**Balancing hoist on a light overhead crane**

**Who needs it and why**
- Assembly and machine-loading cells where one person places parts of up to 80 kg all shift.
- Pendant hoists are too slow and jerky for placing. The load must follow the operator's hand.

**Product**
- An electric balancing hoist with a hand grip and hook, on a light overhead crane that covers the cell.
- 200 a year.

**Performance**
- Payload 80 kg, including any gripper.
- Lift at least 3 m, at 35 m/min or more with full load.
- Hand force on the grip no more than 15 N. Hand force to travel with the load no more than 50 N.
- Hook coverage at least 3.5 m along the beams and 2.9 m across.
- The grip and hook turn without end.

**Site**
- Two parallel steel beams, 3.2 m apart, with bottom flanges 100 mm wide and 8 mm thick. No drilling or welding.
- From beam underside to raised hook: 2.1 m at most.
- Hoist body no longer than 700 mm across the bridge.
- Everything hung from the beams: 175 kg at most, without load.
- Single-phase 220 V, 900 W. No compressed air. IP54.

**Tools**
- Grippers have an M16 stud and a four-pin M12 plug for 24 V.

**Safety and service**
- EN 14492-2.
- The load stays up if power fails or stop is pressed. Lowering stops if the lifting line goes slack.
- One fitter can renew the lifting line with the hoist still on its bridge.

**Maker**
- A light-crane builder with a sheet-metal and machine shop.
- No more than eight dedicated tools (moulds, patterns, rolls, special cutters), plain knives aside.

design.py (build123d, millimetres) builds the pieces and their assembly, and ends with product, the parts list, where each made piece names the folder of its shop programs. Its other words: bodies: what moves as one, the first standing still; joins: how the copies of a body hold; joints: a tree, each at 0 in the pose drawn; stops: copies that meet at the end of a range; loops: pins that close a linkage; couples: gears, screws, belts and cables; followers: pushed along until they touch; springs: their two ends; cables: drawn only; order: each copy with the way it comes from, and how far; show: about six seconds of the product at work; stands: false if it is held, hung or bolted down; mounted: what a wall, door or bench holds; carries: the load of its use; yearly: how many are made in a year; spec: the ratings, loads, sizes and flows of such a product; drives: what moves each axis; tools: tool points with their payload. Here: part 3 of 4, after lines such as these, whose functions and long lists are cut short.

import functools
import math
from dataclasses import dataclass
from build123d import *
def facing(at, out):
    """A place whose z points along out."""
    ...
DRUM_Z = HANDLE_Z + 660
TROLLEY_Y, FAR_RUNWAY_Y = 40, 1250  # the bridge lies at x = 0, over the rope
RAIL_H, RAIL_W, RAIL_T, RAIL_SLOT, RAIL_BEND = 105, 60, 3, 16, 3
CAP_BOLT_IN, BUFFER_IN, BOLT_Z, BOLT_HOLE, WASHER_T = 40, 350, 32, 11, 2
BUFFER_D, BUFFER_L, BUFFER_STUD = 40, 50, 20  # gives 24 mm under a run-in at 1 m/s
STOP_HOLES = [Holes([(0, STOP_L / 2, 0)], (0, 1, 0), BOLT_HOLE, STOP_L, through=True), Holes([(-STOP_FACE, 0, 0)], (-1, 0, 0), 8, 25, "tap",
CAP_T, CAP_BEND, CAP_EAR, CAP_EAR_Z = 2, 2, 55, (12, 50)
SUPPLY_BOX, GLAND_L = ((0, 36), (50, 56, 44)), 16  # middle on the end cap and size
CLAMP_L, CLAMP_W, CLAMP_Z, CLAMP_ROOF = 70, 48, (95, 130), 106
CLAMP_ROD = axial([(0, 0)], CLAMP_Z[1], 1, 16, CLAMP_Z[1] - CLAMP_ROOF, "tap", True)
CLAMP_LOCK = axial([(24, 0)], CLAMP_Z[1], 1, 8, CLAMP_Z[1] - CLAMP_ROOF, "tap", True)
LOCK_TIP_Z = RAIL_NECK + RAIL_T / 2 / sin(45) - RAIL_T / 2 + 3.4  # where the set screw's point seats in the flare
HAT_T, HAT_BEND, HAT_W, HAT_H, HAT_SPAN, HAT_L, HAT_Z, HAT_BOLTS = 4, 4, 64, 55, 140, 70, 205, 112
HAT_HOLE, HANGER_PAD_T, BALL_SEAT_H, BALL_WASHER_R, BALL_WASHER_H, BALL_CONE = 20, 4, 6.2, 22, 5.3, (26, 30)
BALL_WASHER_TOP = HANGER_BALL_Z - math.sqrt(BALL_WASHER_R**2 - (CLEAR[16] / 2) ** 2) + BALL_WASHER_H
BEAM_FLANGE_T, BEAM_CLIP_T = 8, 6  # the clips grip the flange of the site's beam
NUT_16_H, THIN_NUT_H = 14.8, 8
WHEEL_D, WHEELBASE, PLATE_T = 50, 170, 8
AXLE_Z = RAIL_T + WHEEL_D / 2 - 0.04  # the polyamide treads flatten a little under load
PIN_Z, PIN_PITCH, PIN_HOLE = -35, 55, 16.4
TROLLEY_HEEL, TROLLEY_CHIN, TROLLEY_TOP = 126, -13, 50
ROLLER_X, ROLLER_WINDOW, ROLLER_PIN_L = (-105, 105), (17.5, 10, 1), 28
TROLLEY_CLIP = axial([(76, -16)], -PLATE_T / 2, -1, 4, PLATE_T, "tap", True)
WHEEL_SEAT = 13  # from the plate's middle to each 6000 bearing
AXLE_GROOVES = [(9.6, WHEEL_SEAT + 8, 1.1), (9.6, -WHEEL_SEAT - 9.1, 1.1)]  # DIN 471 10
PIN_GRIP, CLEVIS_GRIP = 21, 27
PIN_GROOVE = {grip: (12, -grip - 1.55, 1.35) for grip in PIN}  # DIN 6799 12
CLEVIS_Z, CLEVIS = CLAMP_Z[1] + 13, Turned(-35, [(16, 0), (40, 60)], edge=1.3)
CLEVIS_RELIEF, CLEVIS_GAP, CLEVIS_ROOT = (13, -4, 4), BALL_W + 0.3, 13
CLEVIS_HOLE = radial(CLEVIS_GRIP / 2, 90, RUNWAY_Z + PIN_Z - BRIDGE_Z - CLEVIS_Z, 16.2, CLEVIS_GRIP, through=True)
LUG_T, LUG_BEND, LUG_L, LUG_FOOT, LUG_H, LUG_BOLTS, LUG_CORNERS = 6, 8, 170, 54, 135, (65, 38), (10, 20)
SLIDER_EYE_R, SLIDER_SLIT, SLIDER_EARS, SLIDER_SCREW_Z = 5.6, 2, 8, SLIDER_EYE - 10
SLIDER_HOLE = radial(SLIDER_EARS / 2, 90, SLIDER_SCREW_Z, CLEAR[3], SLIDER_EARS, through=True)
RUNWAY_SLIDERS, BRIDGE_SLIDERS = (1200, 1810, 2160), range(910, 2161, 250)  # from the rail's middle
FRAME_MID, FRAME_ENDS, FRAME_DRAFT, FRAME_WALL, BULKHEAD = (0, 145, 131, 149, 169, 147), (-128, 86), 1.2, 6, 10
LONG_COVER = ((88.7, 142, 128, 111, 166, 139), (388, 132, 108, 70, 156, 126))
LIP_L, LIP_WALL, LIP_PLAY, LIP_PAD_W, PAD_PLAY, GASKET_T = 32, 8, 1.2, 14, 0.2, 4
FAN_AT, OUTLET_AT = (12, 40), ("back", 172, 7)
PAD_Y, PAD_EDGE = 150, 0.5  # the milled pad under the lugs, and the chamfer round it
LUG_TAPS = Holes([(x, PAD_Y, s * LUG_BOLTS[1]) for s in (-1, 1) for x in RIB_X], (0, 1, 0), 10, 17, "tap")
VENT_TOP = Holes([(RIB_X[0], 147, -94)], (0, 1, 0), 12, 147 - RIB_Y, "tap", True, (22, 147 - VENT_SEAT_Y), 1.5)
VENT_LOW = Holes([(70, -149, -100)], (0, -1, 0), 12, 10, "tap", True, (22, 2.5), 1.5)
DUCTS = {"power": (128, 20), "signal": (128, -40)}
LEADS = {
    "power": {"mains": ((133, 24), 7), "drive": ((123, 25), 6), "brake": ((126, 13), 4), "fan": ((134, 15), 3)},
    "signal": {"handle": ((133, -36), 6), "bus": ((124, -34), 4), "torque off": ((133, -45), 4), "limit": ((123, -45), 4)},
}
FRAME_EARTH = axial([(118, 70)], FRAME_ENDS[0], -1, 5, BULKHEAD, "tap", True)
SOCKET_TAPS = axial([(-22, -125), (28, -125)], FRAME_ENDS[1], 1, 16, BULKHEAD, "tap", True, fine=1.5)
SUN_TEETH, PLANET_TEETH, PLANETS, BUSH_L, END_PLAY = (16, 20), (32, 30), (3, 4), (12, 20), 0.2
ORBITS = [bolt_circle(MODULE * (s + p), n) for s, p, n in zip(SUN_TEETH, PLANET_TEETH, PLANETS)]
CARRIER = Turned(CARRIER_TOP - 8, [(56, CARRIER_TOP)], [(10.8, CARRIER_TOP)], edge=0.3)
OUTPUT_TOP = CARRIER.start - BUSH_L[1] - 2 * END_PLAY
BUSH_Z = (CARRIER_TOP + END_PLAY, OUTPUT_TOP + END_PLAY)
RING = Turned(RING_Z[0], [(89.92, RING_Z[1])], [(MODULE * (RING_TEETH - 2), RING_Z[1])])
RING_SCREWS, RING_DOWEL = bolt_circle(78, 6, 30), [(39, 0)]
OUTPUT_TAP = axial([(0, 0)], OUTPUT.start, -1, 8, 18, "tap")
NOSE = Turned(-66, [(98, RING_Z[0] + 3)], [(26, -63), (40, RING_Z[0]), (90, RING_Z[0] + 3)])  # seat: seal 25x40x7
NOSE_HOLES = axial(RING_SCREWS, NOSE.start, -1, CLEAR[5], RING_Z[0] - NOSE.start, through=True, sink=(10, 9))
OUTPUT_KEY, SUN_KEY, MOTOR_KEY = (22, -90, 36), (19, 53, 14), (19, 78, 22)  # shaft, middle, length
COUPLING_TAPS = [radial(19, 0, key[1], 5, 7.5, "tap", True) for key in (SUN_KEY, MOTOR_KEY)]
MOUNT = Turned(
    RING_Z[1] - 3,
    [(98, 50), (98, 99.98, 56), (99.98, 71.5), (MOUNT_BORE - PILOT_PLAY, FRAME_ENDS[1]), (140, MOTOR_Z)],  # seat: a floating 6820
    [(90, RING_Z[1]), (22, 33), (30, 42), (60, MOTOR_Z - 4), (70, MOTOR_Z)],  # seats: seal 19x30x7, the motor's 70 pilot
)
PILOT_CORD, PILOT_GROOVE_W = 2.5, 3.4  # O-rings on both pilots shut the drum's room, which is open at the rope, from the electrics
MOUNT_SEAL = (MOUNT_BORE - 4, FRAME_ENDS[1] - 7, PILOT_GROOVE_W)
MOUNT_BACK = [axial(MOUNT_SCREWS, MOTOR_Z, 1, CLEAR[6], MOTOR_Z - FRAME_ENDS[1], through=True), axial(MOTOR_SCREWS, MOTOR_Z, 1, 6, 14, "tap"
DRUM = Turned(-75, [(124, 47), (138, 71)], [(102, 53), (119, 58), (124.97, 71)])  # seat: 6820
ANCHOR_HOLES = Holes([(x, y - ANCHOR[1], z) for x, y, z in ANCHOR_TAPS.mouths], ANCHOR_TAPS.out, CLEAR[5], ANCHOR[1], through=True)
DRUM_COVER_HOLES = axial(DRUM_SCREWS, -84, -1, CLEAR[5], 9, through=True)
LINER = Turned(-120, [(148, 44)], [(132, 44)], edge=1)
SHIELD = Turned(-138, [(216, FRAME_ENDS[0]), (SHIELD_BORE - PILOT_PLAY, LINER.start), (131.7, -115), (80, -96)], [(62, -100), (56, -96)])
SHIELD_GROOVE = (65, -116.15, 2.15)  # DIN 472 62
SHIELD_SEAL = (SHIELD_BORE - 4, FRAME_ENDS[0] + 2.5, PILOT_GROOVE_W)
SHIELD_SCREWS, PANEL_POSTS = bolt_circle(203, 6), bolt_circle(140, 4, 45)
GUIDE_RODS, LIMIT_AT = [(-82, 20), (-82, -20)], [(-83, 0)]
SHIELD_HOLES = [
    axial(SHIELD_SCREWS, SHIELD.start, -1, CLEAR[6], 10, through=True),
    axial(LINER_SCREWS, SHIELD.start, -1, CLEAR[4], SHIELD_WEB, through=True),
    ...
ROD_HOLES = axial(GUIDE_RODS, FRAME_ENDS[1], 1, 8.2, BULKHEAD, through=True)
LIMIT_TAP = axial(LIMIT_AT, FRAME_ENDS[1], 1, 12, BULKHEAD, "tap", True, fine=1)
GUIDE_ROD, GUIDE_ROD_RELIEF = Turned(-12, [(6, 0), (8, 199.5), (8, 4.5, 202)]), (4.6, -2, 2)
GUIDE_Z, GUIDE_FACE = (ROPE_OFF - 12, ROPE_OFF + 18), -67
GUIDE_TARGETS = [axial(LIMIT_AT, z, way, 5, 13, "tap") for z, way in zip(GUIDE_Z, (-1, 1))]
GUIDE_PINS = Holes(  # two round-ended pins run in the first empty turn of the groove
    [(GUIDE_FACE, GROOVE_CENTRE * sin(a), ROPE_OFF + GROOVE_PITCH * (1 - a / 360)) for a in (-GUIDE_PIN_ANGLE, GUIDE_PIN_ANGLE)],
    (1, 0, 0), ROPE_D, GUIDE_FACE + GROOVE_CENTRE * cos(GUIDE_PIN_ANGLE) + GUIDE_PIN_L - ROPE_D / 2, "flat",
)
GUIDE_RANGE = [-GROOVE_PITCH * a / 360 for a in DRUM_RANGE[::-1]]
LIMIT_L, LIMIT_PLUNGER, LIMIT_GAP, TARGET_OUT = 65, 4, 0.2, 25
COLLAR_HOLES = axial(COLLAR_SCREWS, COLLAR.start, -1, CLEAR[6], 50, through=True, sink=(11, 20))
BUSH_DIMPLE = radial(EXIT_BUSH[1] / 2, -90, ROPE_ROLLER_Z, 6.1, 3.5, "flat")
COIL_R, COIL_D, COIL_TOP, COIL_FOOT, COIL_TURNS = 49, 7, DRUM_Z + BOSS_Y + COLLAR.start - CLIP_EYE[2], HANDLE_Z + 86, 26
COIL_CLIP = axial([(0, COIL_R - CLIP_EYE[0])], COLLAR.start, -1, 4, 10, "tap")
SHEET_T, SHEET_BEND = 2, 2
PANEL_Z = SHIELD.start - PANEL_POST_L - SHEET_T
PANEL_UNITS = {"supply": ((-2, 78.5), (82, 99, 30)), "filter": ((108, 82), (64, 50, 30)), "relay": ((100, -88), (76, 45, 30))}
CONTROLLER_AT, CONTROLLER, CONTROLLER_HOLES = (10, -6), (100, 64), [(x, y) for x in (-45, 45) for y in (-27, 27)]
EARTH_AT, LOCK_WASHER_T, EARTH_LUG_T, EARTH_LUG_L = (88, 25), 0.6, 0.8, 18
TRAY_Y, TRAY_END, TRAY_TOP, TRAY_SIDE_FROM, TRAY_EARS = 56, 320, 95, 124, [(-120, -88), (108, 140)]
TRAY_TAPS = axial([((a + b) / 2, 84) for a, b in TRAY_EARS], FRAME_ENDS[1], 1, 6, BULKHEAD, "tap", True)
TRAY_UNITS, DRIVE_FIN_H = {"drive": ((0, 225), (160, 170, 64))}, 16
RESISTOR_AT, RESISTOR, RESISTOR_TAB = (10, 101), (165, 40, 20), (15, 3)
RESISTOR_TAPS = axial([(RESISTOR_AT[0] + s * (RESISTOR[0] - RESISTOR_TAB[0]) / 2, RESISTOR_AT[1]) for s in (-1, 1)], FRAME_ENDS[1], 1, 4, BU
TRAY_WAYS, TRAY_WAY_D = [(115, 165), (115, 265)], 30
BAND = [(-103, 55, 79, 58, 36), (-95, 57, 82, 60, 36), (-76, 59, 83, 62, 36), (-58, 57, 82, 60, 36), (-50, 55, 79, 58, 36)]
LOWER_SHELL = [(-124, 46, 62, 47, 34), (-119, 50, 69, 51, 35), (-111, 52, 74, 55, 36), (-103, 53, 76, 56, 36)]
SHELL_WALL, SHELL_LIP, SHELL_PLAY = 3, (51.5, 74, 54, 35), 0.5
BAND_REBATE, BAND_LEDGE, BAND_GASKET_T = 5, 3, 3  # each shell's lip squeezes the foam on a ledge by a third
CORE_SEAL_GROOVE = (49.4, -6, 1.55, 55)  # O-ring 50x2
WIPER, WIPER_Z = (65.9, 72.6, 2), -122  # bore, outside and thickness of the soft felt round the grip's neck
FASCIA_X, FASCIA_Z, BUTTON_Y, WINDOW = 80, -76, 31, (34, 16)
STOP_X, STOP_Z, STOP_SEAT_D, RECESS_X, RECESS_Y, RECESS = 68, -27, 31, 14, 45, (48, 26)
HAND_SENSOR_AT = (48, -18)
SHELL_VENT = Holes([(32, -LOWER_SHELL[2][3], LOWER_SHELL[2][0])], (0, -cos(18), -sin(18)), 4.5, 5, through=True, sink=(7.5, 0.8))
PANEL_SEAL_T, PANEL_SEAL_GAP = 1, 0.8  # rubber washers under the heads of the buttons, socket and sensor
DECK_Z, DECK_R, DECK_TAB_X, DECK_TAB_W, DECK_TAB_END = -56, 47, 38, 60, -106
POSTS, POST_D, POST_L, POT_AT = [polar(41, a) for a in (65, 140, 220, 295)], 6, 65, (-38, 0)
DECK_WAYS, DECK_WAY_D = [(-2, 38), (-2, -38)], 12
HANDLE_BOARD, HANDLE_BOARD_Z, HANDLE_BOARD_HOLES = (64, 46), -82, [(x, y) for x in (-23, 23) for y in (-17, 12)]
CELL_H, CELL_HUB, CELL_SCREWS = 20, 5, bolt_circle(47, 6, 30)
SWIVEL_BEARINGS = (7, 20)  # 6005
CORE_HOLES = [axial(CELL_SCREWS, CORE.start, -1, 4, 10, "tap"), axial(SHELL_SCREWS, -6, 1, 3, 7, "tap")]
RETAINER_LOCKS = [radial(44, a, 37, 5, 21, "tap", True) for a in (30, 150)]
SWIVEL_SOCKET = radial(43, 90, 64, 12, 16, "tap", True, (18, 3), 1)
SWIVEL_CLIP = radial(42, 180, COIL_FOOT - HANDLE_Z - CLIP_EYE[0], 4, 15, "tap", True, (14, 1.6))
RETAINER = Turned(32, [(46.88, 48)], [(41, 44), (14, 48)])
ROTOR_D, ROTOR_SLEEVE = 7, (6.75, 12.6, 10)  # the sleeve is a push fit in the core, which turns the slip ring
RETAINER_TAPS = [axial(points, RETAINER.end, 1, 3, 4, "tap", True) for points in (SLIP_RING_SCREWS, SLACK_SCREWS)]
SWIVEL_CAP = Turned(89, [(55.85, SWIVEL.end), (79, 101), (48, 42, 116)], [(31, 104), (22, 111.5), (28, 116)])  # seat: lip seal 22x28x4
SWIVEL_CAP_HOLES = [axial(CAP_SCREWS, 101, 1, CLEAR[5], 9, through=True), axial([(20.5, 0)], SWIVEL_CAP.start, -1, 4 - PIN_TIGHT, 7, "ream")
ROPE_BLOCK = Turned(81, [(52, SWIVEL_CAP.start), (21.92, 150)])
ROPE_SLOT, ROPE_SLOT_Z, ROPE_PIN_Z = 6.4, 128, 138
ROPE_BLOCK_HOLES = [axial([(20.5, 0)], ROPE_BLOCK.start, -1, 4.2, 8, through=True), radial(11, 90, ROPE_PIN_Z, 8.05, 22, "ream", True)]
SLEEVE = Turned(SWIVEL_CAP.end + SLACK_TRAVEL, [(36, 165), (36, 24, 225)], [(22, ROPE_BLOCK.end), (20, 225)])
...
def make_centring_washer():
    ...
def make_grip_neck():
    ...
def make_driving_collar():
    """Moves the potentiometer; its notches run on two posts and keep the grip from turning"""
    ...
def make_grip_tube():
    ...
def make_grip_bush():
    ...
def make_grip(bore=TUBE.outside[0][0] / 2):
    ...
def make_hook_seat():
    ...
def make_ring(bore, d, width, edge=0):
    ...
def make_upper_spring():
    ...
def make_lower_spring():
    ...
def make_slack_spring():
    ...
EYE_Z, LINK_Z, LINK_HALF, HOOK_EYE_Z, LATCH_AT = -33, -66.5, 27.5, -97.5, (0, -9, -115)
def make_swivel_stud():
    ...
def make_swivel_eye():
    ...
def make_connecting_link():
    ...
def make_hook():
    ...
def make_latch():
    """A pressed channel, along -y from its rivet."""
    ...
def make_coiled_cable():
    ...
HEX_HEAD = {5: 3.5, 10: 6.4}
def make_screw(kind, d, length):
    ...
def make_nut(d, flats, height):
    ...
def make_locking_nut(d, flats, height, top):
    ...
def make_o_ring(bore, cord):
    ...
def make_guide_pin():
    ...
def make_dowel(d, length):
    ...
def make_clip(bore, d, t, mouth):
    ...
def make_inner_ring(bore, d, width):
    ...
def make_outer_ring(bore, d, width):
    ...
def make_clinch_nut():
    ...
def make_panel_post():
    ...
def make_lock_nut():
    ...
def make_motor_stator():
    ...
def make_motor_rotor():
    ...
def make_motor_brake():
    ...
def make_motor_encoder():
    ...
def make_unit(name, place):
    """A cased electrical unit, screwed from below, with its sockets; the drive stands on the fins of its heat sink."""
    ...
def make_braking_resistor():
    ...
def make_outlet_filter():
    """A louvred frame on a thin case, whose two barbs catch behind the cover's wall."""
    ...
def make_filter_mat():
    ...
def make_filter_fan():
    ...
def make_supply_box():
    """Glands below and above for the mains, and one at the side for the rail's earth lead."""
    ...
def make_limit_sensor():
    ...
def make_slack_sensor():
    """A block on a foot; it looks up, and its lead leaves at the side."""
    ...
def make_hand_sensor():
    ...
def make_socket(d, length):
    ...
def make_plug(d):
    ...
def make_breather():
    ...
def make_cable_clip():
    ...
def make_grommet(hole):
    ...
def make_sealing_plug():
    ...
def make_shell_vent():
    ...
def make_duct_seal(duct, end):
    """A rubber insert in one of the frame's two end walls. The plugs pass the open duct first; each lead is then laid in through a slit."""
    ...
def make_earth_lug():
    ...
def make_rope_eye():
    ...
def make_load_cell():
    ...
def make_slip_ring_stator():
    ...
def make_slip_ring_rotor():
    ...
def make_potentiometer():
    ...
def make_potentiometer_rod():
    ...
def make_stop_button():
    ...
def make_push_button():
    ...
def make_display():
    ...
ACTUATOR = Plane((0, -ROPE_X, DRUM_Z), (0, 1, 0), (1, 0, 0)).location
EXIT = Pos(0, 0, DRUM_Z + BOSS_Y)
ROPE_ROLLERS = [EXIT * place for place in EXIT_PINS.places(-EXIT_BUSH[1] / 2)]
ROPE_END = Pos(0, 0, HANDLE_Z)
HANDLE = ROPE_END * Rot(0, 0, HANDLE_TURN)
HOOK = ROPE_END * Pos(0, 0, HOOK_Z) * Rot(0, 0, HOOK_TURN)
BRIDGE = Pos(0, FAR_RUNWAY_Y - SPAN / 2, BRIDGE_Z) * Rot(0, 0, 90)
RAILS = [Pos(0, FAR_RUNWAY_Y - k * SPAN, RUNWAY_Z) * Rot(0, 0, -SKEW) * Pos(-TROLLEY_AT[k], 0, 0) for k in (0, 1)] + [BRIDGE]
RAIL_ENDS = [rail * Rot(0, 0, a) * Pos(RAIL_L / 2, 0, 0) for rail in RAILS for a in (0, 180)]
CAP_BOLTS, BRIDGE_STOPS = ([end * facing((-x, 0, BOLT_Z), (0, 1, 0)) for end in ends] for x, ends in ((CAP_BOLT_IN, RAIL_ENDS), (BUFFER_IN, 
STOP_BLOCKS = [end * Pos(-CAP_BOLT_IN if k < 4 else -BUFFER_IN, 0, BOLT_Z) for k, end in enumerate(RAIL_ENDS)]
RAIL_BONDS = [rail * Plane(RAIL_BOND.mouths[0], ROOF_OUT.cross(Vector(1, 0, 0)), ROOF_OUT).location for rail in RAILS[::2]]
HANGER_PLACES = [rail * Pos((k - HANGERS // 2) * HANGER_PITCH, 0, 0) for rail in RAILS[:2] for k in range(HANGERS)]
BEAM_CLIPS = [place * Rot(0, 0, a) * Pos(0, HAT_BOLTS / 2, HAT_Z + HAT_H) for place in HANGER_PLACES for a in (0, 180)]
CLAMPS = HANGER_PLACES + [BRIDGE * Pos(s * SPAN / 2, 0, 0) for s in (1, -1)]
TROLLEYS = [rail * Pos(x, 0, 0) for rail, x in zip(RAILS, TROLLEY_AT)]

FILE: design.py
AXLES = [t * Plane((s * WHEELBASE / 2, 0, AXLE_Z), (0, 0, -1), (0, 1, 0)).location for t in TROLLEYS for s in (-1, 1)]
WHEELS = [axle * Rot(a, 0, 0) * Pos(0, 0, WHEEL_SEAT) for axle in AXLES for a in (0, 180)]
STRIKERS = [t * Rot(0, 0, a) * Plane.YZ.offset(TROLLEY_HEEL).location * Pos(0, BOLT_Z) for t in TROLLEYS for a in (0, 180)]
SIDE_ROLLERS = [t * Pos(x, 0, 0) for t in TROLLEYS for x in ROLLER_X]
CLEVISES = [clamp * Location((0, 0, CLEVIS_Z), -90) for clamp in CLAMPS[-2:]]
BALLS = [clevis * CLEVIS_HOLE.places(-CLEVIS_GRIP / 2)[0] for clevis in CLEVISES]
PINS = [ball * Pos(0, 0, CLEVIS_GRIP / 2) for ball in BALLS] + [TROLLEYS[2] * facing((s * PIN_PITCH, PIN_GRIP / 2, PIN_Z), (0, 1, 0)) for s in (-1, 1)]
SLIDERS = [RAILS[0] * Pos(x, 0, 0) for x in RUNWAY_SLIDERS] + [BRIDGE * Pos(x, 0, 0) for x in BRIDGE_SLIDERS]
BOXES = [end * Plane.YZ.offset(CAP_BEND + CAP_T).location * Pos(*SUPPLY_BOX[0]) for end in RAIL_ENDS[::4]]
FLIP = Rot(180, 0, 0)
FAN_PLACE = ACTUATOR * Pos(*FAN_AT, LONG_COVER[1][0])
OUTLET_PLACE = ACTUATOR * Plane(OUTLET.mouths[0], Vector(0, 1, 0).cross(Vector(OUTLET.out)), OUTLET.out).location
PANEL = ACTUATOR * Pos(0, 0, PANEL_Z)
EARTHS = [place * Rot(0, 180, 0) for place in (PANEL * Pos(*EARTH_AT), ACTUATOR * Pos(FRAME_EARTH.mouths[0]))]
CONTROLLER_PLACE = PANEL * Pos(*CONTROLLER_AT, SHEET_T - 8) * Rot(0, 180, 0)
HANDLE_BOARD_PLACE = HANDLE * Plane((DECK_TAB_X - SHEET_T + 8, 0, HANDLE_BOARD_Z), (0, 1, 0), (1, 0, 0)).location
FASCIA = HANDLE * Plane((FASCIA_X, 0, FASCIA_Z), (0, 1, 0), (1, 0, 0)).location
STOP = HANDLE * facing((STOP_X, 0, STOP_Z), (1, 0, 0))
TOOL_SOCKET = HANDLE * facing((RECESS_X, RECESS_Y, STOP_Z), (0, 1, 0))
FRAME_SOCKETS = [ACTUATOR * Plane(p, (0, -1, 0), (0, 0, 1)).location for p in SOCKET_TAPS.mouths]
SWIVEL_PLUG = ROPE_END * Plane(SWIVEL_SOCKET.places(-SWIVEL_SOCKET.sink[1])[0].position, (1, 0, 0), SWIVEL_SOCKET.out).location

CABLE_CLIPS = [
    EXIT * Plane(COIL_CLIP.mouths[0], (0, 1, 0), (0, 0, -1)).location,
    ROPE_END * Plane(SWIVEL_CLIP.places(-SWIVEL_CLIP.sink[1])[0].position, (0, 0, 1), SWIVEL_CLIP.out).location,
    ACTUATOR * Plane(TOW_TAP.mouths[0], Vector(0, 1, 0).cross(Vector(TOW_TAP.out)), TOW_TAP.out).location,
    TROLLEYS[0] * Rot(90, 0, 0) * Plane(TROLLEY_CLIP.mouths[0], (0, -1, 0), TROLLEY_CLIP.out).location,
]
LIMITS = [
    ACTUATOR * Pos(*LIMIT_AT[0], GUIDE_Z[0] + GUIDE_RANGE[0] - TARGET_OUT - HEX_HEAD[5] - LIMIT_GAP) * FLIP,
    ACTUATOR * Pos(*LIMIT_AT[0], GUIDE_Z[1] + GUIDE_RANGE[1] + HEX_HEAD[5] + LIMIT_GAP),
]


def planet_places(stage):
    """Each planet, turned so that its teeth lie in the sun's gaps."""
    sun, planet = SUN_TEETH[stage], PLANET_TEETH[stage]
    turns = [360 * k / PLANETS[stage] * (1 + sun / planet) + 180 / planet for k in range(PLANETS[stage])]
    return [ACTUATOR * Location((x, y, BUSH_Z[stage]), a) for (x, y), a in zip(ORBITS[stage], turns)]


def along(places, z):
    return [place * Pos(0, 0, z) for place in places]


def seats(frame, patterns, lift=0):
    return [frame * place for holes in patterns for place in holes.places(lift)]


def on_panel(name):
    return PANEL * Pos(*PANEL_UNITS[name][0]) * Plane((0, 0, 0), (0, 1, 0), (0, 0, -1)).location


def on_tray(name):
    x, z = TRAY_UNITS[name][0]
    return ACTUATOR * Plane((x, TRAY_Y + SHEET_T, z), (0, 0, 1), (0, 1, 0)).location


def unit_size(name):
    """A unit's size in its own frame."""
    w, d, h = {**PANEL_UNITS, **TRAY_UNITS, "box": SUPPLY_BOX}[name][1]
    return (w, d, h) if name == "box" else (d, w, h)


def unit_seats(name, place):
    return [place * Pos(*p, -SHEET_T) * FLIP for p in unit_screws((0, 0), unit_size(name))]


# Each kind of screw: standard, thread, length and places. Threads in metal go in with thread locker, which also seals those that pass a wall
SCREWS = {
    "Hanger rod": ("ROD", 16, 135, along(HANGER_PLACES, CLAMP_ROOF + 137)),
    "Beam bolt": ("ISO4017", 10, 35, along([place * FLIP for place in BEAM_CLIPS], HAT_T)),
    "Bond screw": ("ISO7380", 5, 12, along(RAIL_BONDS, LOCK_WASHER_T + EARTH_LUG_T)),
    "Clamp screw": ("ISO4026", 8, 30, [clamp * Pos(CLAMP_LOCK.mouths[0][0], 0, LOCK_TIP_Z + 30) for clamp in CLAMPS]),
    "Rail bolt": ("ISO4017", 10, 80, along(CAP_BOLTS, RAIL_W / 2 + CAP_T) + along(BRIDGE_STOPS, RAIL_W / 2 + WASHER_T)),
    "Slider screw": ("ISO4762", 3, 14, [place for slider in SLIDERS for place in seats(slider, [SLIDER_HOLE])]),
    "Lug bolt": ("ISO4017", 10, 20, seats(ACTUATOR, [LUG_TAPS], LUG_T)),
    "Ring screw": ("ISO4762", 5, 80, seats(ACTUATOR, [NOSE_HOLES], -NOSE_HOLES.sink[1])),
    "Mount screw": ("ISO4762", 6, 22, seats(ACTUATOR, MOUNT_BACK[:1])),
    "Motor screw": ("ISO4762", 6, 20, seats(ACTUATOR, MOUNT_BACK[1:], 8)),
    "Coupling screw": ("ISO4026", 5, 8, seats(ACTUATOR, COUPLING_TAPS, 1)),
    "Drum screw": ("ISO4762", 5, 16, seats(ACTUATOR, [DRUM_COVER_HOLES])),
    "Anchor screw": ("ISO10642", 5, 12, seats(ACTUATOR, [ANCHOR_HOLES])),
    "Shaft screw": ("ISO4762", 8, 20, seats(ACTUATOR, [OUTPUT_TAP], 5)),
    "Shield screw": ("ISO4762", 6, 20, seats(ACTUATOR, SHIELD_HOLES[:1])),
    "Liner screw": ("ISO4762", 4, 30, seats(ACTUATOR, SHIELD_HOLES[1:2], 0.8)),
    "Lower target screw": ("ISO4017", 5, TARGET_OUT + 10, seats(ACTUATOR, GUIDE_TARGETS[:1], TARGET_OUT)),
    "Upper target screw": ("ISO4017", 5, 10, seats(ACTUATOR, GUIDE_TARGETS[1:])),
    "Collar screw": ("ISO4762", 6, 40, seats(EXIT, [COLLAR_HOLES], -COLLAR_HOLES.sink[1])),
    "Bush screw": ("ISO4026", 6, 20, seats(EXIT, [BUSH_DIMPLE], 20 - BUSH_DIMPLE.depth)),
    "Clip screw": ("ISO7380", 4, 10, along(CABLE_CLIPS, 3)),
    "Panel screw": ("ISO7380", 5, 10, [PANEL * Pos(*p) * FLIP for p in PANEL_POSTS]),
    "Earth screw": ("ISO7380", 5, 8, along(EARTHS, LOCK_WASHER_T + EARTH_LUG_T) + seats(ACTUATOR, [BOND_TAP], LOCK_WASHER_T)),
    "Unit screw": ("ISO7380", 4, 8, [p for n in PANEL_UNITS for p in unit_seats(n, on_panel(n))] + [p for n in TRAY_UNITS for p in unit_seats(n, on_tray(n))] + [p for box in BOXES for p in unit_seats("box", box)]),
    "Controller screw": ("ISO7380", 3, 6, [CONTROLLER_PLACE * Pos(*p, 1.6) for p in CONTROLLER_HOLES]),
    "Tray screw": ("ISO4762", 6, 12, seats(ACTUATOR, [TRAY_TAPS], SHEET_T)),
    "Resistor screw": ("ISO4762", 4, 12, seats(ACTUATOR, [RESISTOR_TAPS], RESISTOR_TAB[1])),
    "Cover screw": ("ISO7380", 5, 12, seats(ACTUATOR, SHORT_HOLES + LONG_HOLES, 1)),
    "Sleeve screw": ("ISO4026", 3, 6, seats(ROPE_END, [SLEEVE_LOCK], 6 + (ROPE_BLOCK.outside[1][0] - SLEEVE.outside[0][0]) / 2)),
    "Cap screw": ("ISO4762", 5, 20, seats(ROPE_END, SWIVEL_CAP_HOLES[:1])),
    "Retainer screw": ("ISO4026", 5, 16, seats(ROPE_END, RETAINER_LOCKS, 16 + RETAINER.outside[0][0] / 2 - 44)),
    "Slip ring screw": ("ISO7380", 3, 6, seats(ROPE_END, RETAINER_TAPS[:1], 2)),
    "Slack sensor screw": ("ISO7380", 3, 6, seats(ROPE_END, RETAINER_TAPS[1:], 2)),
    "Cell screw": ("ISO4762", 4, 25, [HANDLE * Pos(*p, DECK_Z - CELL_H + 5) * FLIP for p in CELL_SCREWS]),
    "Shell screw": ("ISO7380", 3, 8, seats(HANDLE, CORE_HOLES[1:], SHELL_WALL)),
    "Post screw": ("ISO7380", 3, 8, [HANDLE * Pos(*p, DECK_Z + SHEET_T) for p in POSTS]),
    "Floor screw": ("ISO10642", 3, 10, [HANDLE * Pos(*p, LOWER_SHELL[0][0]) * FLIP for p in POSTS]),
    "Board screw": ("ISO7380", 3, 6, [HANDLE_BOARD_PLACE * Pos(*p, 1.6) for p in HANDLE_BOARD_HOLES]),
    "Driver screw": ("ISO10642", 3, 10, seats(HANDLE, [NECK_TAPS], DRIVER_T)),
    "Rod screw": ("ISO10642", 3, 8, [HANDLE * Pos(*POT_AT, NECK.end) * FLIP]),
    "Neck screw": ("ISO4026", 4, 16, seats(HANDLE, TUBE_DIMPLES, 16 - TUBE_DIMPLES[0].depth)),
}
BEARINGS = {"Wheel": (10, 26, 8), "Swivel": (25, 47, 12), "Shield": (35, 62, 14), "Drum": (100, 125, 13)}
RACE = (0.32, 0.2)  # where an inner ring's land and raceway lie in the bearing's section
LATCH_SHUT, LATCH_OPEN = 62, 72


def at(places, piece):
    return [place * piece for place in places]


def screws(name):
    *sizes, places = SCREWS[name]
    return at(places, make_screw(*sizes))


if __name__ == "__main__":
    shield_seat, drum_seat = (ACTUATOR * Pos(0, 0, z) for z in (SHIELD.inside[0][1] - 14, DRUM.inside[1][1]))
    swivel_seats = [ROPE_END * Pos(0, 0, z) for z in SWIVEL_BEARINGS]
    buttons = [FASCIA * Pos(s * BUTTON_Y, 0, 0) * Rot(0, 0, 30) for s in (1, -1)]
    assembly = Compound(children=[
        *at([rail * Rot(0, 0, a) for rail in RAILS[:2] for a in (0, 180)], make_runway_half()),  # Runway half
        *at([BRIDGE * Rot(0, 0, a) for a in (0, 180)], make_bridge_half()),  # Bridge half
        *at(RAIL_ENDS, make_end_cap()),  # End cap
        *at(STOP_BLOCKS, make_stop_block()),  # Stop block
        *at([p for stop in STOP_BLOCKS for p in seats(stop, STOP_HOLES[1:])], make_buffer()),  # Buffer
        *at(CAP_BOLTS[4:], make_rail_spacer()),  # Rail spacer
        *at(along(BRIDGE_STOPS + [place * FLIP for place in BRIDGE_STOPS], RAIL_W / 2), make_ring(10.5, 20, WASHER_T)),  # Rail washer
        *screws("Rail bolt"),  # Rail bolt
        *at(along([place * FLIP for place in CAP_BOLTS + BRIDGE_STOPS], RAIL_W / 2 + CAP_T), make_locking_nut(10, 16, 8.4, 11.4)),  # Rail nut
        *at(CLAMPS, make_track_clamp()),  # Track clamp
        *screws("Clamp screw"),  # Clamp screw
        *at(along(HANGER_PLACES, HAT_Z), make_hanger_bracket()),  # Hanger bracket
        *screws("Hanger rod"),  # Hanger rod
        *at([p for z in (CLAMP_Z[1], HAT_Z - HANGER_PAD_T - NUT_16_H) for p in along(HANGER_PLACES, z)], make_nut(16, 24, NUT_16_H)),  # Hanger nut
        *at(along(HANGER_PLACES, HAT_Z - HANGER_PAD_T), make_ring(16, 28, HANGER_PAD_T)),  # Hanger pad
        *at(along(HANGER_PLACES, HAT_Z + HAT_T), make_ball_seat()),  # Ball seat
        *at(along(HANGER_PLACES, HAT_Z + HAT_T), make_ball_washer()),  # Ball washer
        *at(along(HANGER_PLACES, HAT_Z + HAT_T + BALL_WASHER_TOP), make_locking_nut(16, 24, NUT_16_H, 19.6)),  # Hanger lock nut
        *at(BEAM_CLIPS, make_beam_clip()),  # Beam clip
        *screws("Beam bolt"),  # Beam bolt
        *at(along(BEAM_CLIPS, BEAM_FLANGE_T + BEAM_CLIP_T), make_locking_nut(10, 16, 8.4, 11.4)),  # Beam nut
        *at([t * Rot(90, 0, 0) for t in TROLLEYS], make_trolley_plate()),  # Trolley plate
        *at(STRIKERS, make_striker()),  # Striker
        *at(SIDE_ROLLERS, make_side_roller()),  # Side roller
        *at(along(SIDE_ROLLERS, TROLLEY_CHIN), make_dowel(4, ROLLER_PIN_L)),  # Side roller pin
        *at(AXLES, make_axle()),  # Axle
        *at(WHEELS, make_wheel()),  # Wheel
        *at(WHEELS, make_inner_ring(*BEARINGS["Wheel"])),  # Wheel inner ring
        *at(WHEELS, make_outer_ring(*BEARINGS["Wheel"])),  # Wheel outer ring
        *at(along(WHEELS, 8), make_clip(AXLE_GROOVES[0][0], 13.6, 1, 2)),  # Wheel circlip
        *at(CLEVISES, make_bridge_clevis()),  # Bridge clevis
        *at(along(CLEVISES, CLAMP_Z[1] - CLEVIS_Z), make_nut(16, 24, THIN_NUT_H)),  # Clevis nut
        *at(BALLS, make_ball_inner_ring()),  # Ball inner ring
        *at([t * facing((0, 0, PIN_Z), (0, 1, 0)) for t in TROLLEYS[:2]], make_ball_outer_ring()),  # Ball outer ring
        *at(PINS[:2], make_bridge_pin()),  # Bridge pin
        *at(PINS[2:], make_suspension_pin()),  # Suspension pin
        *at(along(PINS[:2], PIN_GROOVE[CLEVIS_GRIP][1]) + along(PINS[2:], PIN_GROOVE[PIN_GRIP][1]), make_clip(12, 23, 1.3, 10)),  # Pin clip
        *at(SLIDERS, make_cable_slider()),  # Cable slider
        *screws("Slider screw"),  # Slider screw
        *at(along([place * FLIP for place in SCREWS["Slider screw"][3]], SLIDER_EARS), make_locking_nut(3, 5.5, 2.4, 4)),  # Slider nut
        *at([Location((0, TROLLEY_Y, DRUM_Z + PAD_Y), a) for a in (90, 270)], make_suspension_lug()),  # Suspension lug
        *screws("Lug bolt"),  # Lug bolt
        ACTUATOR * make_centre_frame(),  # Centre frame-1
        ACTUATOR * make_short_cover(),  # Short cover-1
        ACTUATOR * make_long_cover(),  # Long cover-1
        ACTUATOR * Pos(0, 0, FRAME_ENDS[0] - GASKET_T) * make_short_gasket(),  # Short gasket-1
        ACTUATOR * Pos(0, 0, FRAME_ENDS[1]) * make_long_gasket(),  # Long gasket-1
        *at(seats(ACTUATOR, SHORT_HOLES + LONG_HOLES), make_ring(5.3, 10, 1)),  # Sealing washer
        *screws("Cover screw"),  # Cover screw
        *at([seats(ACTUATOR, [h], -h.sink[1])[0] for h in (VENT_TOP, VENT_LOW)], make_breather()),  # Breather
        FRAME_SOCKETS[0] * make_socket(16, 16),  # Mains inlet-1
        FRAME_SOCKETS[1] * make_socket(16, 16),  # Coil socket-1
        FRAME_SOCKETS[0] * make_plug(16),  # Mains plug-1
        FRAME_SOCKETS[1] * make_plug(16),  # Coil plug-1
        EXIT * make_collar(),  # Collar-1
        *screws("Collar screw"),  # Collar screw
        EXIT * make_exit_bush(),  # Exit bush-1
        *at(ROPE_ROLLERS, make_rope_roller_inner_ring()),  # Rope roller inner ring
        *at(ROPE_ROLLERS, make_rope_roller_outer_ring()),  # Rope roller outer ring
        *at(along(ROPE_ROLLERS, -12), make_dowel(5, 24)),  # Rope roller pin
        *screws("Bush screw"),  # Bush screw
        ACTUATOR * make_reducer_mount(),  # Reducer mount-1
        ACTUATOR * Pos(0, 0, MOUNT_SEAL[1] + PILOT_GROOVE_W / 2) * make_o_ring(MOUNT_SEAL[0], PILOT_CORD),  # Mount seal-1
        *screws("Mount screw"),  # Mount screw
        ACTUATOR * Pos(0, 0, MOUNT.inside[1][1]) * make_ring(19, 30, 7, 0.5),  # Input seal-1
        ACTUATOR * make_ring_gear(),  # Ring gear-1
        ACTUATOR * Pos(*RING_DOWEL[0], RING.end - 7) * make_dowel(5, 14),  # Ring dowel-1
        ACTUATOR * make_reducer_nose(),  # Reducer nose-1
        *screws("Ring screw"),  # Ring screw
        ACTUATOR * Pos(0, 0, NOSE.inside[0][1]) * make_ring(25, 40, 7, 0.5),  # Output seal-1
        ACTUATOR * make_first_sun(),  # First sun-1
        *at(planet_places(0), make_first_planet()),  # First planet
        *at(planet_places(0) + [ACTUATOR * Pos(0, 0, OUTPUT_TOP - BUSH_L[0])], make_ring(8, 12.04, BUSH_L[0], 0.3)),  # Short bush
        ACTUATOR * make_first_carrier(),  # First carrier-1
        *at([ACTUATOR * Pos(*p, CARRIER.start) for p in ORBITS[0]], make_first_planet_pin()),  # First planet pin
        ACTUATOR * make_second_sun(),  # Second sun-1
        *at(planet_places(1), make_second_planet()),  # Second planet
        *at(planet_places(1), make_ring(8, 12.04, BUSH_L[1], 0.3)),  # Long bush
        ACTUATOR * make_output_carrier(),  # Output carrier-1
        *at([ACTUATOR * Pos(*p, OUTPUT_TOP - 12) for p in ORBITS[1]], make_second_planet_pin()),  # Second planet pin
        ACTUATOR * make_key(*OUTPUT_KEY),  # Output key-1
        ACTUATOR * make_key(*SUN_KEY),  # Sun key-1
        ACTUATOR * make_key(*MOTOR_KEY),  # Motor key-1
        ACTUATOR * make_coupling(),  # Coupling-1
        *screws("Coupling screw"),  # Coupling screw
        ACTUATOR * make_motor_stator(),  # Motor stator-1
        ACTUATOR * make_motor_rotor(),  # Motor rotor-1
        ACTUATOR * make_motor_brake(),  # Motor brake-1
        ACTUATOR * make_motor_encoder(),  # Motor encoder-1
        *screws("Motor screw"),  # Motor screw
        ACTUATOR * make_drum(),  # Drum-1
        ACTUATOR * make_drum_cover(),  # Drum cover-1
        *screws("Drum screw"),  # Drum screw
        ACTUATOR * make_rope_anchor(),  # Rope anchor-1
        *screws("Anchor screw"),  # Anchor screw
        drum_seat * make_inner_ring(*BEARINGS["Drum"]),  # Drum inner ring-1
        drum_seat * make_outer_ring(*BEARINGS["Drum"]),  # Drum outer ring-1
        ACTUATOR * make_end_shield(),  # End shield-1
        ACTUATOR * Pos(0, 0, SHIELD_SEAL[1] + PILOT_GROOVE_W / 2) * make_o_ring(SHIELD_SEAL[0], PILOT_CORD),  # Shield seal-1
        *screws("Shield screw"),  # Shield screw
        shield_seat * make_inner_ring(*BEARINGS["Shield"]),  # Shield inner ring-1
        shield_seat * make_outer_ring(*BEARINGS["Shield"]),  # Shield outer ring-1
        shield_seat * FLIP * make_clip(55, SHIELD_GROOVE[0], 2, 10),  # Shield circlip-1
        shield_seat * FLIP * make_ring(8.4, 42, 4),  # Shaft washer-1
        *screws("Shaft screw"),  # Shaft screw
        ACTUATOR * make_liner(),  # Liner-1
        *at(seats(ACTUATOR, SHIELD_HOLES[1:2]), make_ring(4.3, 9, 0.8)),  # Liner sealing washer
        *screws("Liner screw"),  # Liner screw
        *at([ACTUATOR * Pos(*p, LINER.start) for p in GUIDE_RODS], make_guide_rod()),  # Guide rod
        *at(seats(ACTUATOR, [ROD_HOLES]), make_sealing_plug()),  # Sealing plug
        ACTUATOR * make_rope_guide(),  # Rope guide-1
        *at(seats(ACTUATOR, [GUIDE_PINS], -GUIDE_PINS.depth), make_guide_pin()),  # Guide pin
        *screws("Lower target screw"),  # Lower target screw
        *at(seats(ACTUATOR, GUIDE_TARGETS[:1]), make_nut(5, 8, 4.7)),  # Target nut
        *screws("Upper target screw"),  # Upper target screw
        *at(LIMITS, make_limit_sensor()),  # Limit sensor
        *at(seats(ACTUATOR, [SHIELD_HOLES[-1], LIMIT_TAP]), make_nut(12, 18, 6)),  # Limit nut
        *at(seats(ACTUATOR, SHIELD_HOLES[2:3]), make_panel_post()),  # Panel post
        PANEL * make_panel(),  # Panel-1
        *screws("Panel screw"),  # Panel screw
        on_panel("supply") * make_unit("supply", on_panel("supply")),  # Power supply-1
        on_panel("filter") * make_unit("filter", on_panel("filter")),  # Mains filter-1
        on_panel("relay") * make_unit("relay", on_panel("relay")),  # Safety relay-1
        CONTROLLER_PLACE * make_controller_board(),  # Controller board-1
        *at([CONTROLLER_PLACE * Pos(*p, -8) for p in CONTROLLER_HOLES], make_ring(3, 4.2, 8)),  # Controller standoff
        *screws("Controller screw"),  # Controller screw
        ACTUATOR * make_tray(),  # Tray-1
        *screws("Tray screw"),  # Tray screw
        *at([PANEL * Pos(*EARTH_AT, SHEET_T)] + [p * FLIP for p in seats(ACTUATOR, TRAY_NUTS, -SHEET_T)], make_clinch_nut()),  # Clinch nut
        *at([PANEL * Pos(*p) for p in (*DUCTS.values(), *LIMIT_AT)] + seats(ACTUATOR, TRAY_FLOOR_HOLES[1:], -SHEET_T), make_grommet(TRAY_WAY_D)),  # Large grommet
        ACTUATOR * make_duct_seal("power", 0),  # Left power insert-1
        ACTUATOR * make_duct_seal("signal", 0),  # Left signal insert-1
        ACTUATOR * make_duct_seal("power", 1),  # Right power insert-1
        ACTUATOR * make_duct_seal("signal", 1),  # Right signal insert-1
        *at(EARTHS + seats(ACTUATOR, [BOND_TAP]) + RAIL_BONDS, make_ring(5.3, 10, LOCK_WASHER_T)),  # Earth lock washer
        *at(along(EARTHS + RAIL_BONDS, LOCK_WASHER_T), make_earth_lug()),  # Earth lug
        *screws("Earth screw"),  # Earth screw
        *screws("Bond screw"),  # Bond screw
        *at(along([place * FLIP for place in RAIL_BONDS], RAIL_T), make_nut(5, 8, 4.7)),  # Bond nut
        on_tray("drive") * make_unit("drive", on_tray("drive")),  # Servo drive-1
        ACTUATOR * make_braking_resistor(),  # Braking resistor-1
        *screws("Resistor screw"),  # Resistor screw
        FAN_PLACE * make_filter_fan(),  # Filter fan-1
        FAN_PLACE * make_filter_mat(),  # Inlet mat-1
        OUTLET_PLACE * make_outlet_filter(),  # Outlet filter-1
        OUTLET_PLACE * make_filter_mat(),  # Outlet mat-1
        *at(BOXES, make_supply_box()),  # Supply box
        *screws("Unit screw"),  # Unit screw
        Pos(0, 0, COIL_FOOT) * make_coiled_cable(),  # Coiled cable-1
        *at(CABLE_CLIPS, make_cable_clip()),  # Cable clip
        *screws("Clip screw"),  # Clip screw
        ROPE_END * Pos(0, 0, ROPE_PIN_Z) * make_rope_eye(),  # Rope eye-1
        *at(seats(ROPE_END, ROPE_BLOCK_HOLES[1:], -21), make_dowel(8, 20)),  # Rope pin
        ROPE_END * make_rope_block(),  # Rope block-1
        ROPE_END * make_rope_sleeve(),  # Rope sleeve-1
        *screws("Sleeve screw"),  # Sleeve screw
        ROPE_END * Pos(0, 0, SWIVEL_CAP.start) * make_slack_spring(),  # Slack spring-1
        ROPE_END * make_swivel_cap(),  # Swivel cap-1
        ROPE_END * Pos(0, 0, SWIVEL_CAP.inside[1][1]) * make_ring(22, 28, 4, 0.3),  # Cap seal-1
        *at(seats(ROPE_END, SWIVEL_CAP_HOLES[1:], -7), make_dowel(4, 16)),  # Cap dowel
        *screws("Cap screw"),  # Cap screw
        ROPE_END * make_swivel_housing(),  # Swivel housing-1
        *at(swivel_seats, make_inner_ring(*BEARINGS["Swivel"])),  # Swivel inner ring
        *at(swivel_seats, make_outer_ring(*BEARINGS["Swivel"])),  # Swivel outer ring
        swivel_seats[1] * FLIP * make_ring(25.1, 32, 1),  # Inner shim-1
        swivel_seats[1] * FLIP * make_ring(40, 46.9, 1),  # Outer shim-1
        ROPE_END * Pos(0, 0, RETAINER.start) * make_lock_nut(),  # Lock nut-1
        ROPE_END * make_bearing_retainer(),  # Bearing retainer-1
        *screws("Retainer screw"),  # Retainer screw
        ROPE_END * Pos(0, 0, RETAINER.end) * make_slip_ring_stator(),  # Slip ring stator-1
        ROPE_END * Pos(0, 0, RETAINER.end) * make_slip_ring_rotor(),  # Slip ring rotor-1
        ROPE_END * Pos(0, 0, RETAINER.start) * make_ring(*ROTOR_SLEEVE, 0.8),  # Slip ring sleeve-1
        *screws("Slip ring screw"),  # Slip ring screw
        ROPE_END * Pos(0, 0, RETAINER.end) * make_slack_sensor(),  # Slack sensor-1
        *screws("Slack sensor screw"),  # Slack sensor screw
        SWIVEL_PLUG * make_socket(12, 12),  # Swivel socket-1
        SWIVEL_PLUG * make_plug(12),  # Swivel plug-1
        HANDLE * make_handle_core(),  # Handle core-1
        HANDLE * make_deck(),  # Deck-1
        *at([HANDLE * Pos(*p, DECK_Z) for p in DECK_WAYS], make_grommet(DECK_WAY_D)),  # Small grommet
        HANDLE * Pos(0, 0, DECK_Z) * make_load_cell(),  # Load cell-1
        *screws("Cell screw"),  # Cell screw
        HANDLE * make_load_shaft(),  # Load shaft-1
        HANDLE * Pos(0, 0, DECK_Z) * make_nut(16, 24, 8),  # Shaft nut-1
        HANDLE * make_upper_shell(),  # Upper shell-1
        *screws("Shell screw"),  # Shell screw
        HANDLE * Pos(0, 0, CORE_SEAL_GROOVE[1] + CORE_SEAL_GROOVE[2] / 2) * make_o_ring(50, 2),  # Core seal-1
        HANDLE * make_band(),  # Band-1
        *at([HANDLE * Pos(0, 0, z) for z in (BAND[-1][0] - BAND_REBATE, BAND[0][0] + BAND_REBATE - BAND_GASKET_T)], make_band_gasket()),  # Band gasket
        HANDLE * Pos(0, 0, WIPER_Z) * make_neck_wiper(),  # Neck wiper-1
        HANDLE * make_lower_shell(),  # Lower shell-1

        *at([HANDLE * Pos(*p, DECK_Z - POST_L) for p in POSTS], make_ring(3, POST_D, POST_L)),  # Post
        *screws("Post screw"),  # Post screw
        *screws("Floor screw"),  # Floor screw
        HANDLE_BOARD_PLACE * make_handle_board(),  # Handle board-1
        *at([HANDLE_BOARD_PLACE * Pos(*p, -8) for p in HANDLE_BOARD_HOLES], make_ring(3, 4.2, 8)),  # Board standoff
        *screws("Board screw"),  # Board screw
        FASCIA * Pos(0, 0, -SHELL_WALL) * make_display(),  # Display-1
        *at(along(buttons, PANEL_SEAL_GAP), make_push_button()),  # Push button
        *at([*buttons, TOOL_SOCKET], make_ring(12, 15, PANEL_SEAL_T)),  # Panel seal
        *at(along(buttons, -SHELL_WALL - 2.5) + along([TOOL_SOCKET], -SHELL_WALL - 2.5), make_nut(12, 14, 2.5)),  # Panel nut
        STOP * Pos(0, 0, PANEL_SEAL_GAP) * make_stop_button(),  # Stop button-1
        STOP * make_ring(16, 22, PANEL_SEAL_T),  # Stop seal-1
        STOP * Pos(0, 0, -12) * make_nut(16, 19, 3),  # Stop nut-1
        TOOL_SOCKET * Pos(0, 0, PANEL_SEAL_GAP) * make_socket(12, 7),  # Tool socket-1
        HANDLE * Pos(*HAND_SENSOR_AT, LOWER_SHELL[0][0] - PANEL_SEAL_GAP) * make_hand_sensor(),  # Hand sensor-1
        HANDLE * Pos(*HAND_SENSOR_AT, LOWER_SHELL[0][0]) * FLIP * make_ring(8, 11, PANEL_SEAL_T),  # Sensor seal-1
        *at(seats(HANDLE, [SHELL_VENT], -SHELL_VENT.sink[1]), make_shell_vent()),  # Shell vent
        HANDLE * Pos(*HAND_SENSOR_AT, LOWER_SHELL[0][0] + SHELL_WALL) * make_nut(8, 13, 4),  # Sensor nut-1
        HANDLE * Pos(*POT_AT, DECK_Z + SHEET_T) * make_potentiometer(),  # Potentiometer-1
        HANDLE * Pos(*POT_AT, DECK_Z - 4) * make_nut(8, 13, 4),  # Sensor nut-2
        HANDLE * Pos(*POT_AT, NECK.end + DRIVER_T) * make_potentiometer_rod(),  # Potentiometer rod-1
        *screws("Rod screw"),  # Rod screw
        HANDLE * Pos(0, 0, NECK.end) * make_driving_collar(),  # Driving collar-1
        *screws("Driver screw"),  # Driver screw
        HANDLE * make_grip_neck(),  # Grip neck-1
        *screws("Neck screw"),  # Neck screw
        HANDLE * make_grip_tube(),  # Grip tube-1
        HANDLE * make_grip_bush(),  # Grip bush-1
        HANDLE * Pos(0, 0, TUBE_GROOVE[1] + 0.1) * make_clip(25.7, TUBE_GROOVE[0], 1.2, 6),  # Bush snap ring-1
        HANDLE * make_grip(),  # Grip-1
        HANDLE * make_spring_ring(),  # Spring ring-1
        *at(seats(HANDLE, [RING_PIN], -21), make_ring(1.8, 3.04, 20, 0.2)),  # Spring pin
        *at([HANDLE * Pos(0, 0, z) for z in (SPRING_RING.end, SPRING_SEATS[1])], make_centring_washer()),  # Centring washer
        HANDLE * Pos(0, 0, SPRING_SEATS[0]) * make_upper_spring(),  # Upper spring-1
        HANDLE * Pos(0, 0, GRIP_BUSH.end) * make_lower_spring(),  # Lower spring-1
        HANDLE * make_hook_seat(),  # Hook seat-1
        *at(seats(HANDLE, [SEAT_PIN], -27), make_dowel(6, 26)),  # Seat pin
        HANDLE * Pos(0, 0, HOOK_Z) * make_nut(16, 24, THIN_NUT_H),  # Hook nut-1
        HANDLE * Pos(0, 0, HOOK_Z) * make_swivel_stud(),  # Swivel stud-1
        HOOK * make_swivel_eye(),  # Swivel eye-1
        HOOK * make_connecting_link(),  # Connecting link-1
        HOOK * make_hook(),  # Hook-1
        HOOK * Location(LATCH_AT, (LATCH_SHUT, 0, 0)) * make_latch(),  # Latch-1
    ])


# ================================================================ Product: pieces
S235, S355, DC01, C45, CRMO = "mild steel S235", "structural steel S355", "galvanised steel DX51D", "steel C45", "alloy steel 42CrMo4"
ALU, POM, GEAR_STEEL = "aluminium 6061-T6", "acetal (POM)", "case-hardening steel 16MnCr5"
BRASS, BEARING_STEEL = "brass C360", "bearing steel 100Cr6"
RED, BLUE, YELLOW, BLACK, ZINC = "#b3231f paint", "#10153c plastic", "#f0bd1a paint", "#17171a paint", "zinc steel"
MADE = {
    (S235, RED): ["Runway half", "Bridge half"],
    (S235, BLACK): ["End cap", "Suspension lug"],
    (S235, ZINC): ["Track clamp", "Hanger bracket", "Rail spacer"],
    (S355, BLACK): ["Trolley plate", "Striker"],
    (S355, "blackened steel"): ["Drum"],
    (DC01, ZINC): ["Panel", "Tray", "Deck"],
    (C45, ZINC): ["Bridge clevis", "Bridge pin", "Suspension pin"],
    (C45, "blackened steel"): ["Axle", "Coupling", "Drum cover", "Rope anchor", "Handle core"],
    (CRMO, "steel"): ["Ring gear", "First sun", "Second sun", "First carrier", "Output carrier"],
    (CRMO, ZINC): ["Load shaft", "Hook seat", "Rope block"],
    (GEAR_STEEL, "steel"): ["First planet", "Second planet"],
    (BEARING_STEEL, "steel"): ["First planet pin", "Second planet pin"],
    ("stainless steel 303", "stainless steel"): ["Guide rod"],
    ("stainless steel 304", "stainless steel"): ["Centring washer"],
    ("spring steel", "steel"): ["Upper spring", "Lower spring", "Slack spring"],
    ("aluminium A356", BLACK): ["Centre frame"],
    (ALU, "aluminium"): ["Collar", "Reducer mount", "Reducer nose", "End shield", "Bearing retainer", "Grip tube", "Spring ring", "Stop block"],
    (ALU, BLACK): ["Swivel housing", "Swivel cap"],
    (POM, "white plastic"): ["Exit bush", "Liner", "Rope guide", "Driving collar", "Grip bush", "Cable slider", "Side roller"],
    (POM, "black plastic"): ["Rope sleeve", "Grip neck"],
    ("PA6", "white plastic"): ["Wheel"],
    ("PA12", YELLOW): ["Upper shell", "Lower shell"],
    ("PA12", BLACK): ["Band"],
    ("ABS V0", BLUE): ["Short cover", "Long cover"],
    ("foam", "black rubber"): ["Short gasket", "Long gasket", "Band gasket"],
    ("felt", "black felt"): ["Neck wiper"],
    ("FR4", "green"): ["Controller board", "Handle board"],
    ("rubber NBR", "black rubber"): ["Grip"],
}


def thread(male, d, pitch, z0, z1, spot=(0, 0)):
    return {"male": male, "d": d, "pitch": pitch, "from": [*spot, z0], "to": [*spot, z1]}


def tapped(holes):
    return [{"male": False, "d": holes.d, "pitch": holes.pitch, "from": p, "to": Vector(p) - Vector(holes.out) * holes.depth} for p in holes.mouths]


def unit(name, material, finish, grams, *threads):
    return {"bought": name, "material": material, "finish": finish, "grams": grams, **({"threads": list(threads)} if threads else {})}


def cased(key, name, finish, grams):
    return unit(name, ALU, finish, grams, *(thread(False, 4, 0.7, 0, 8, p) for p in unit_screws((0, 0), unit_size(key))))


MOTOR = "AC servo motor 220 V 750 W 3000 rpm 2.4 Nm, 80 flange, with 24 V 3.2 Nm spring brake and multi-turn absolute encoder"
SLIP_RING, POT = "capsule slip ring, 6 ways, 24 V 2 A", "linear potentiometer 5 kOhm, 40 mm stroke, with 3-core cable"
STOP_UNIT = "emergency stop button 16 mm, 2 NC, 24 V 2 A"
LIFTING_SET = "grade 80 ball-bearing swivel M16 with connecting link and latch hook, 18 mm throat, 500 kg"
FAN_UNIT, OUTLET_UNIT = "filter fan 24 V 2.4 W, 25 m3/h, IP54, with gasket and mat", "outlet filter for a 92 mm cut-out, IP54, with gasket and mat"
BALL_JOINT = "spherical plain bearing GE 16, 16x30x14, tilts 10 degrees"
pieces = {name: {"folder": name.lower().replace(" ", "_"), "material": material, "finish": finish} for (material, finish), names in MADE.items() for name in names}
pieces["Track clamp"]["threads"] = tapped(CLAMP_ROD) + tapped(CLAMP_LOCK)
pieces["Stop block"]["threads"] = tapped(STOP_HOLES[1])
pieces["Bridge clevis"]["threads"] = [thread(True, 16, 2, CLEVIS_RELIEF[1], CLEVIS.start)]
pieces["End shield"]["threads"] = [t for holes in SHIELD_HOLES[2:] for t in tapped(holes)]
pieces["Guide rod"]["threads"] = [thread(True, 6, 1, GUIDE_ROD_RELIEF[1], GUIDE_ROD.start)]
pieces["Load shaft"]["threads"] = [thread(True, 16, 1.5, sum(SHAFT_RELIEF[1:]), SHAFT.end)]
pieces["Hook seat"]["threads"] = tapped(SEAT_TAP)
pieces["Centre frame"]["threads"] = tapped(LIMIT_TAP)
pieces |= {name: {"bought": f"{kind} M{d}x{length}"} for name, (kind, d, length, _) in SCREWS.items()}
for name in ("Cover screw", "Earth screw", "Bond screw"):
    pieces[name]["finish"] = "stainless steel"
for ring, share in (("inner", 0.35), ("outer", 0.65)):
    pieces |= {
        f"Wheel {ring} ring": {"bought": "BEARING 6000"},
        f"Swivel {ring} ring": {"bought": "BEARING 6005"},
        f"Rope roller {ring} ring": unit("U-groove ball bearing roller SG15 5x17x8, sealed", BEARING_STEEL, "steel", 10 * share),
        f"Shield {ring} ring": unit("ball bearing 6007-2RS 35x62x14", BEARING_STEEL, "steel", 150 * share),
        f"Drum {ring} ring": unit("ball bearing 6820-2RS 100x125x13", BEARING_STEEL, "steel", 310 * share),
    }
STANDARD = {
    "ISO7040 M10": ["Rail nut", "Beam nut"], "ISO4032 M16": ["Hanger nut"], "ISO4035 M12x1": ["Limit nut"], "ISO4035 M8x1": ["Sensor nut"],
    "ISO4035 M16x1.5": ["Shaft nut"], "ISO4032 M5": ["Target nut", "Bond nut"], "CLINCH M5": ["Clinch nut"],
    "ISO7040 M16": ["Hanger lock nut"], "ISO4035 M16": ["Clevis nut", "Hook nut"], "ISO10511 M3": ["Slider nut"], f"ISO2338 4x{ROLLER_PIN_L}": ["Side roller pin"],
    "ISO7089 M10": ["Rail washer"], "NYLON M5": ["Sealing washer"], "ORING 50x2": ["Core seal"], "DIN6799 12": ["Pin clip"],
    "NYLON M4": ["Liner sealing washer"], f"ORING {MOUNT_SEAL[0]}x{PILOT_CORD}": ["Mount seal"], f"ORING {SHIELD_SEAL[0]}x{PILOT_CORD}": ["Shield seal"],
    "STANDOFF M3x8": ["Controller standoff", "Board standoff"], "ISO2338 5x14": ["Ring dowel"], "ISO2338 8x20": ["Rope pin"], "ISO2338 4x16": ["Cap dowel"],
    "ISO2338 5x24": ["Rope roller pin"], "ISO2338 6x26": ["Seat pin"],
}
pieces |= {name: {"bought": standard} for standard, names in STANDARD.items() for name in names}
pieces |= {
    "Buffer": unit("rubber-metal buffer 40x50, 45 Shore A, with M8 stud", "rubber NR", "black rubber", 100, thread(True, 8, 1.25, 0, -BUFFER_STUD)),
    "Ball inner ring": unit(BALL_JOINT, BEARING_STEEL, "steel", 26),
    "Ball outer ring": unit(BALL_JOINT, BEARING_STEEL, "steel", 19),
    "Ball washer": unit("spherical washer DIN 6319 C 17", GEAR_STEEL, ZINC, 12),
    "Ball seat": unit("conical seat washer DIN 6319 D 19", GEAR_STEEL, ZINC, 18),
    "Hanger pad": unit("rubber washer 16x28x4, 40 Shore A", "rubber CR", "black rubber", 2),
    "Beam clip": unit("girder clip M10 for an 8 mm flange", "cast iron", ZINC, 70),
    "Motor stator": unit(MOTOR, ALU, BLACK, 1800),
    "Motor rotor": unit(MOTOR, C45, "steel", 900),
    "Motor brake": unit(MOTOR, ALU, BLACK, 700),
    "Motor encoder": unit(MOTOR, "PBT-GF30", "#8c1d18 plastic", 150),
    "Servo drive": cased("drive", "servo drive 220 V 750 W, 4.5 A rated, 13.5 A peak, CAN, safe torque off, brake contact, finned heat sink", "#55595e paint", 1400),
    "Braking resistor": unit("aluminium-clad braking resistor 50 Ohm 100 W with thermal cut-out", ALU, "aluminium", 220),
    "Filter fan": unit(FAN_UNIT, "ABS V0", "black plastic", 160),
    "Inlet mat": unit(FAN_UNIT, "foam", "dark grey felt", 2),
    "Outlet filter": unit(OUTLET_UNIT, "ABS V0", "black plastic", 60),
    "Outlet mat": unit(OUTLET_UNIT, "foam", "dark grey felt", 2),
    "Power supply": cased("supply", "enclosed power supply 220 V to 24 V 50 W", "aluminium", 230),
    "Mains filter": cased("filter", "mains filter 250 V 10 A with T8A fuse and earth terminal", ZINC, 180),
    "Supply box": cased("box", "mains terminal box 250 V 16 A, IP65, with cable glands and an earth terminal for the track", "#9a9c9e paint", 160),
    "Safety relay": cased("relay", "two-channel safety relay 24 V, 3 contacts 6 A", "yellow plastic", 150),
    "Limit sensor": unit("precision plunger limit switch M12x1, NC, direct opening, 24 V 1 A, 3 mm overtravel", BRASS, "chrome", 45, thread(True, 12, 1, LIMIT_PLUNGER, LIMIT_L)),
    "Slack sensor": unit("inductive proximity sensor, 10 mm block with foot and side lead, 24 V, 2 mm", "PBT-GF30", "black plastic", 8),
    "Hand sensor": unit("diffuse reflective sensor M8x1, 24 V, 150 mm", BRASS, "black plastic", 6, thread(True, 8, 1, 0, 12)),
    "Load cell": unit("ring load cell 300 kg, 2 mV/V", CRMO, "steel", 300, thread(False, 16, 1.5, 0, -CELL_H - CELL_HUB)),
    "Slip ring stator": unit(SLIP_RING, "ABS", "black plastic", 8),
    "Slip ring rotor": unit(SLIP_RING, "ABS", "black plastic", 4),
    "Shell vent": unit("press-in membrane vent for a 4.5 mm hole, IP67", "rubber EPDM", "black rubber", 0.2),
    "Slip ring sleeve": unit("silicone sleeve for a 7 mm shaft in a 12 mm bore", "silicone", "white rubber", 1),
    "Potentiometer": unit(POT, ALU, "aluminium", 14, thread(True, 8, 1, 0, -10)),
    "Potentiometer rod": unit(POT, "stainless steel 303", "steel", 8, thread(False, 3, 0.5, 0, 7)),
    "Display": unit("LCD module 8 x 2, I2C, 3.3 V", "PC", "#a9c63a plastic", 10),
    "Push button": unit("sealed push button 12 mm, 24 V 0.5 A", ALU, "#33363a plastic", 6, thread(True, 12, 1, 0, -15)),
    "Panel nut": unit("panel nut M12x1, 14 across flats", BRASS, "chrome", 1, thread(False, 12, 1, 0, 2.5)),
    "Stop button": unit(STOP_UNIT, "PC", "#d8341c plastic", 18, thread(True, 16, 1, 0, -16)),
    "Stop nut": unit("panel nut M16x1, 19 across flats", BRASS, "chrome", 3, thread(False, 16, 1, 0, 3)),
    **{
        name: unit(f"sealed panel {kind}, M16x1.5, with potted lead", BRASS, "chrome", 25, thread(True, 16, 1.5, 0, -16), thread(True, 16, 1, 3, 12))
        for name, kind in (("Mains inlet", "inlet, 2 pins and earth, 250 V 10 A"), ("Coil socket", "socket, 8 poles, 24 V 5 A"))
    },
    "Mains plug": unit("angled female plug M16, 2 poles and earth, 250 V 10 A", "PA6", "#9a9c9e plastic", 35, thread(False, 16, 1, 3, 13)),
    "Coil plug": unit("angled plug M16, 8 poles, 24 V 5 A", "PA6", "black plastic", 35, thread(False, 16, 1, 3, 13)),
    "Swivel socket": unit("keyed panel socket M12x1, 8 poles, 24 V 2 A", BRASS, "chrome", 12, thread(True, 12, 1, 0, -12), thread(True, 12, 1, 3, 12)),
    "Swivel plug": unit("angled plug M12, 8 poles, 24 V 2 A", "PA6", "black plastic", 18, thread(False, 12, 1, 3, 13)),
    "Tool socket": unit("keyed panel socket M12x1, 4 poles, 24 V 2 A", BRASS, "chrome", 10, thread(True, 12, 1, 0, -7)),
    "Coiled cable": unit("retractile PUR cable 8 x 0.25 mm2, coil 105 across, extends to 4 m", "TPU", "black rubber", 520),
    "Cable clip": unit("screw-down cable clip 7 mm", "PA6", "black plastic", 1),
    "Large grommet": unit("open grommet for a 30 mm hole in 2 mm sheet", "rubber CR", "black rubber", 2),
    "Small grommet": unit("open grommet for a 12 mm hole in 2 mm sheet", "rubber CR", "black rubber", 1),
    **{
        f"{side} {duct} insert": unit(f"slit sealing insert 24 mm for {len(leads) - end} cables", "rubber CR", "black rubber", 5)
        for duct, leads in LEADS.items() for end, side in enumerate(("Left", "Right"))
    },
    **{name: unit(f"sealing washer {size}x1", "rubber NBR", "black rubber", 0.2) for name, size in (("Sensor seal", "8x11"), ("Panel seal", "12x15"), ("Stop seal", "16x22"))},
    "Sealing plug": unit("sealing plug for an 8 mm hole", "rubber CR", "black rubber", 0.5),
    "Earth lug": unit("crimped ring lug DIN 46234 5-2.5", "copper", ZINC, 1),
    "Earth lock washer": unit("serrated lock washer DIN 6798 A 5.3", "spring steel", ZINC, 0.3),
    "Breather": unit("membrane breather M12x1.5, IP66", "PA6", "black plastic", 7, thread(True, 12, 1.5, 0, -8)),
    "Rope eye": unit("swaged eye terminal for 5 mm wire rope", "stainless steel 316", "stainless steel", 38),
    "Input seal": unit("shaft seal DIN 3760 19x30x7", "rubber NBR", "black rubber", 6),
    "Output seal": unit("shaft seal DIN 3760 25x40x7", "rubber NBR", "black rubber", 10),
    "Cap seal": unit("soft single-lip seal 22x28x4, without spring", "rubber NBR", "black rubber", 1),
    "Short bush": unit("sintered bronze bush 8x12x12", "sintered bronze", "bronze", 5),
    "Long bush": unit("sintered bronze bush 8x12x20", "sintered bronze", "bronze", 8),
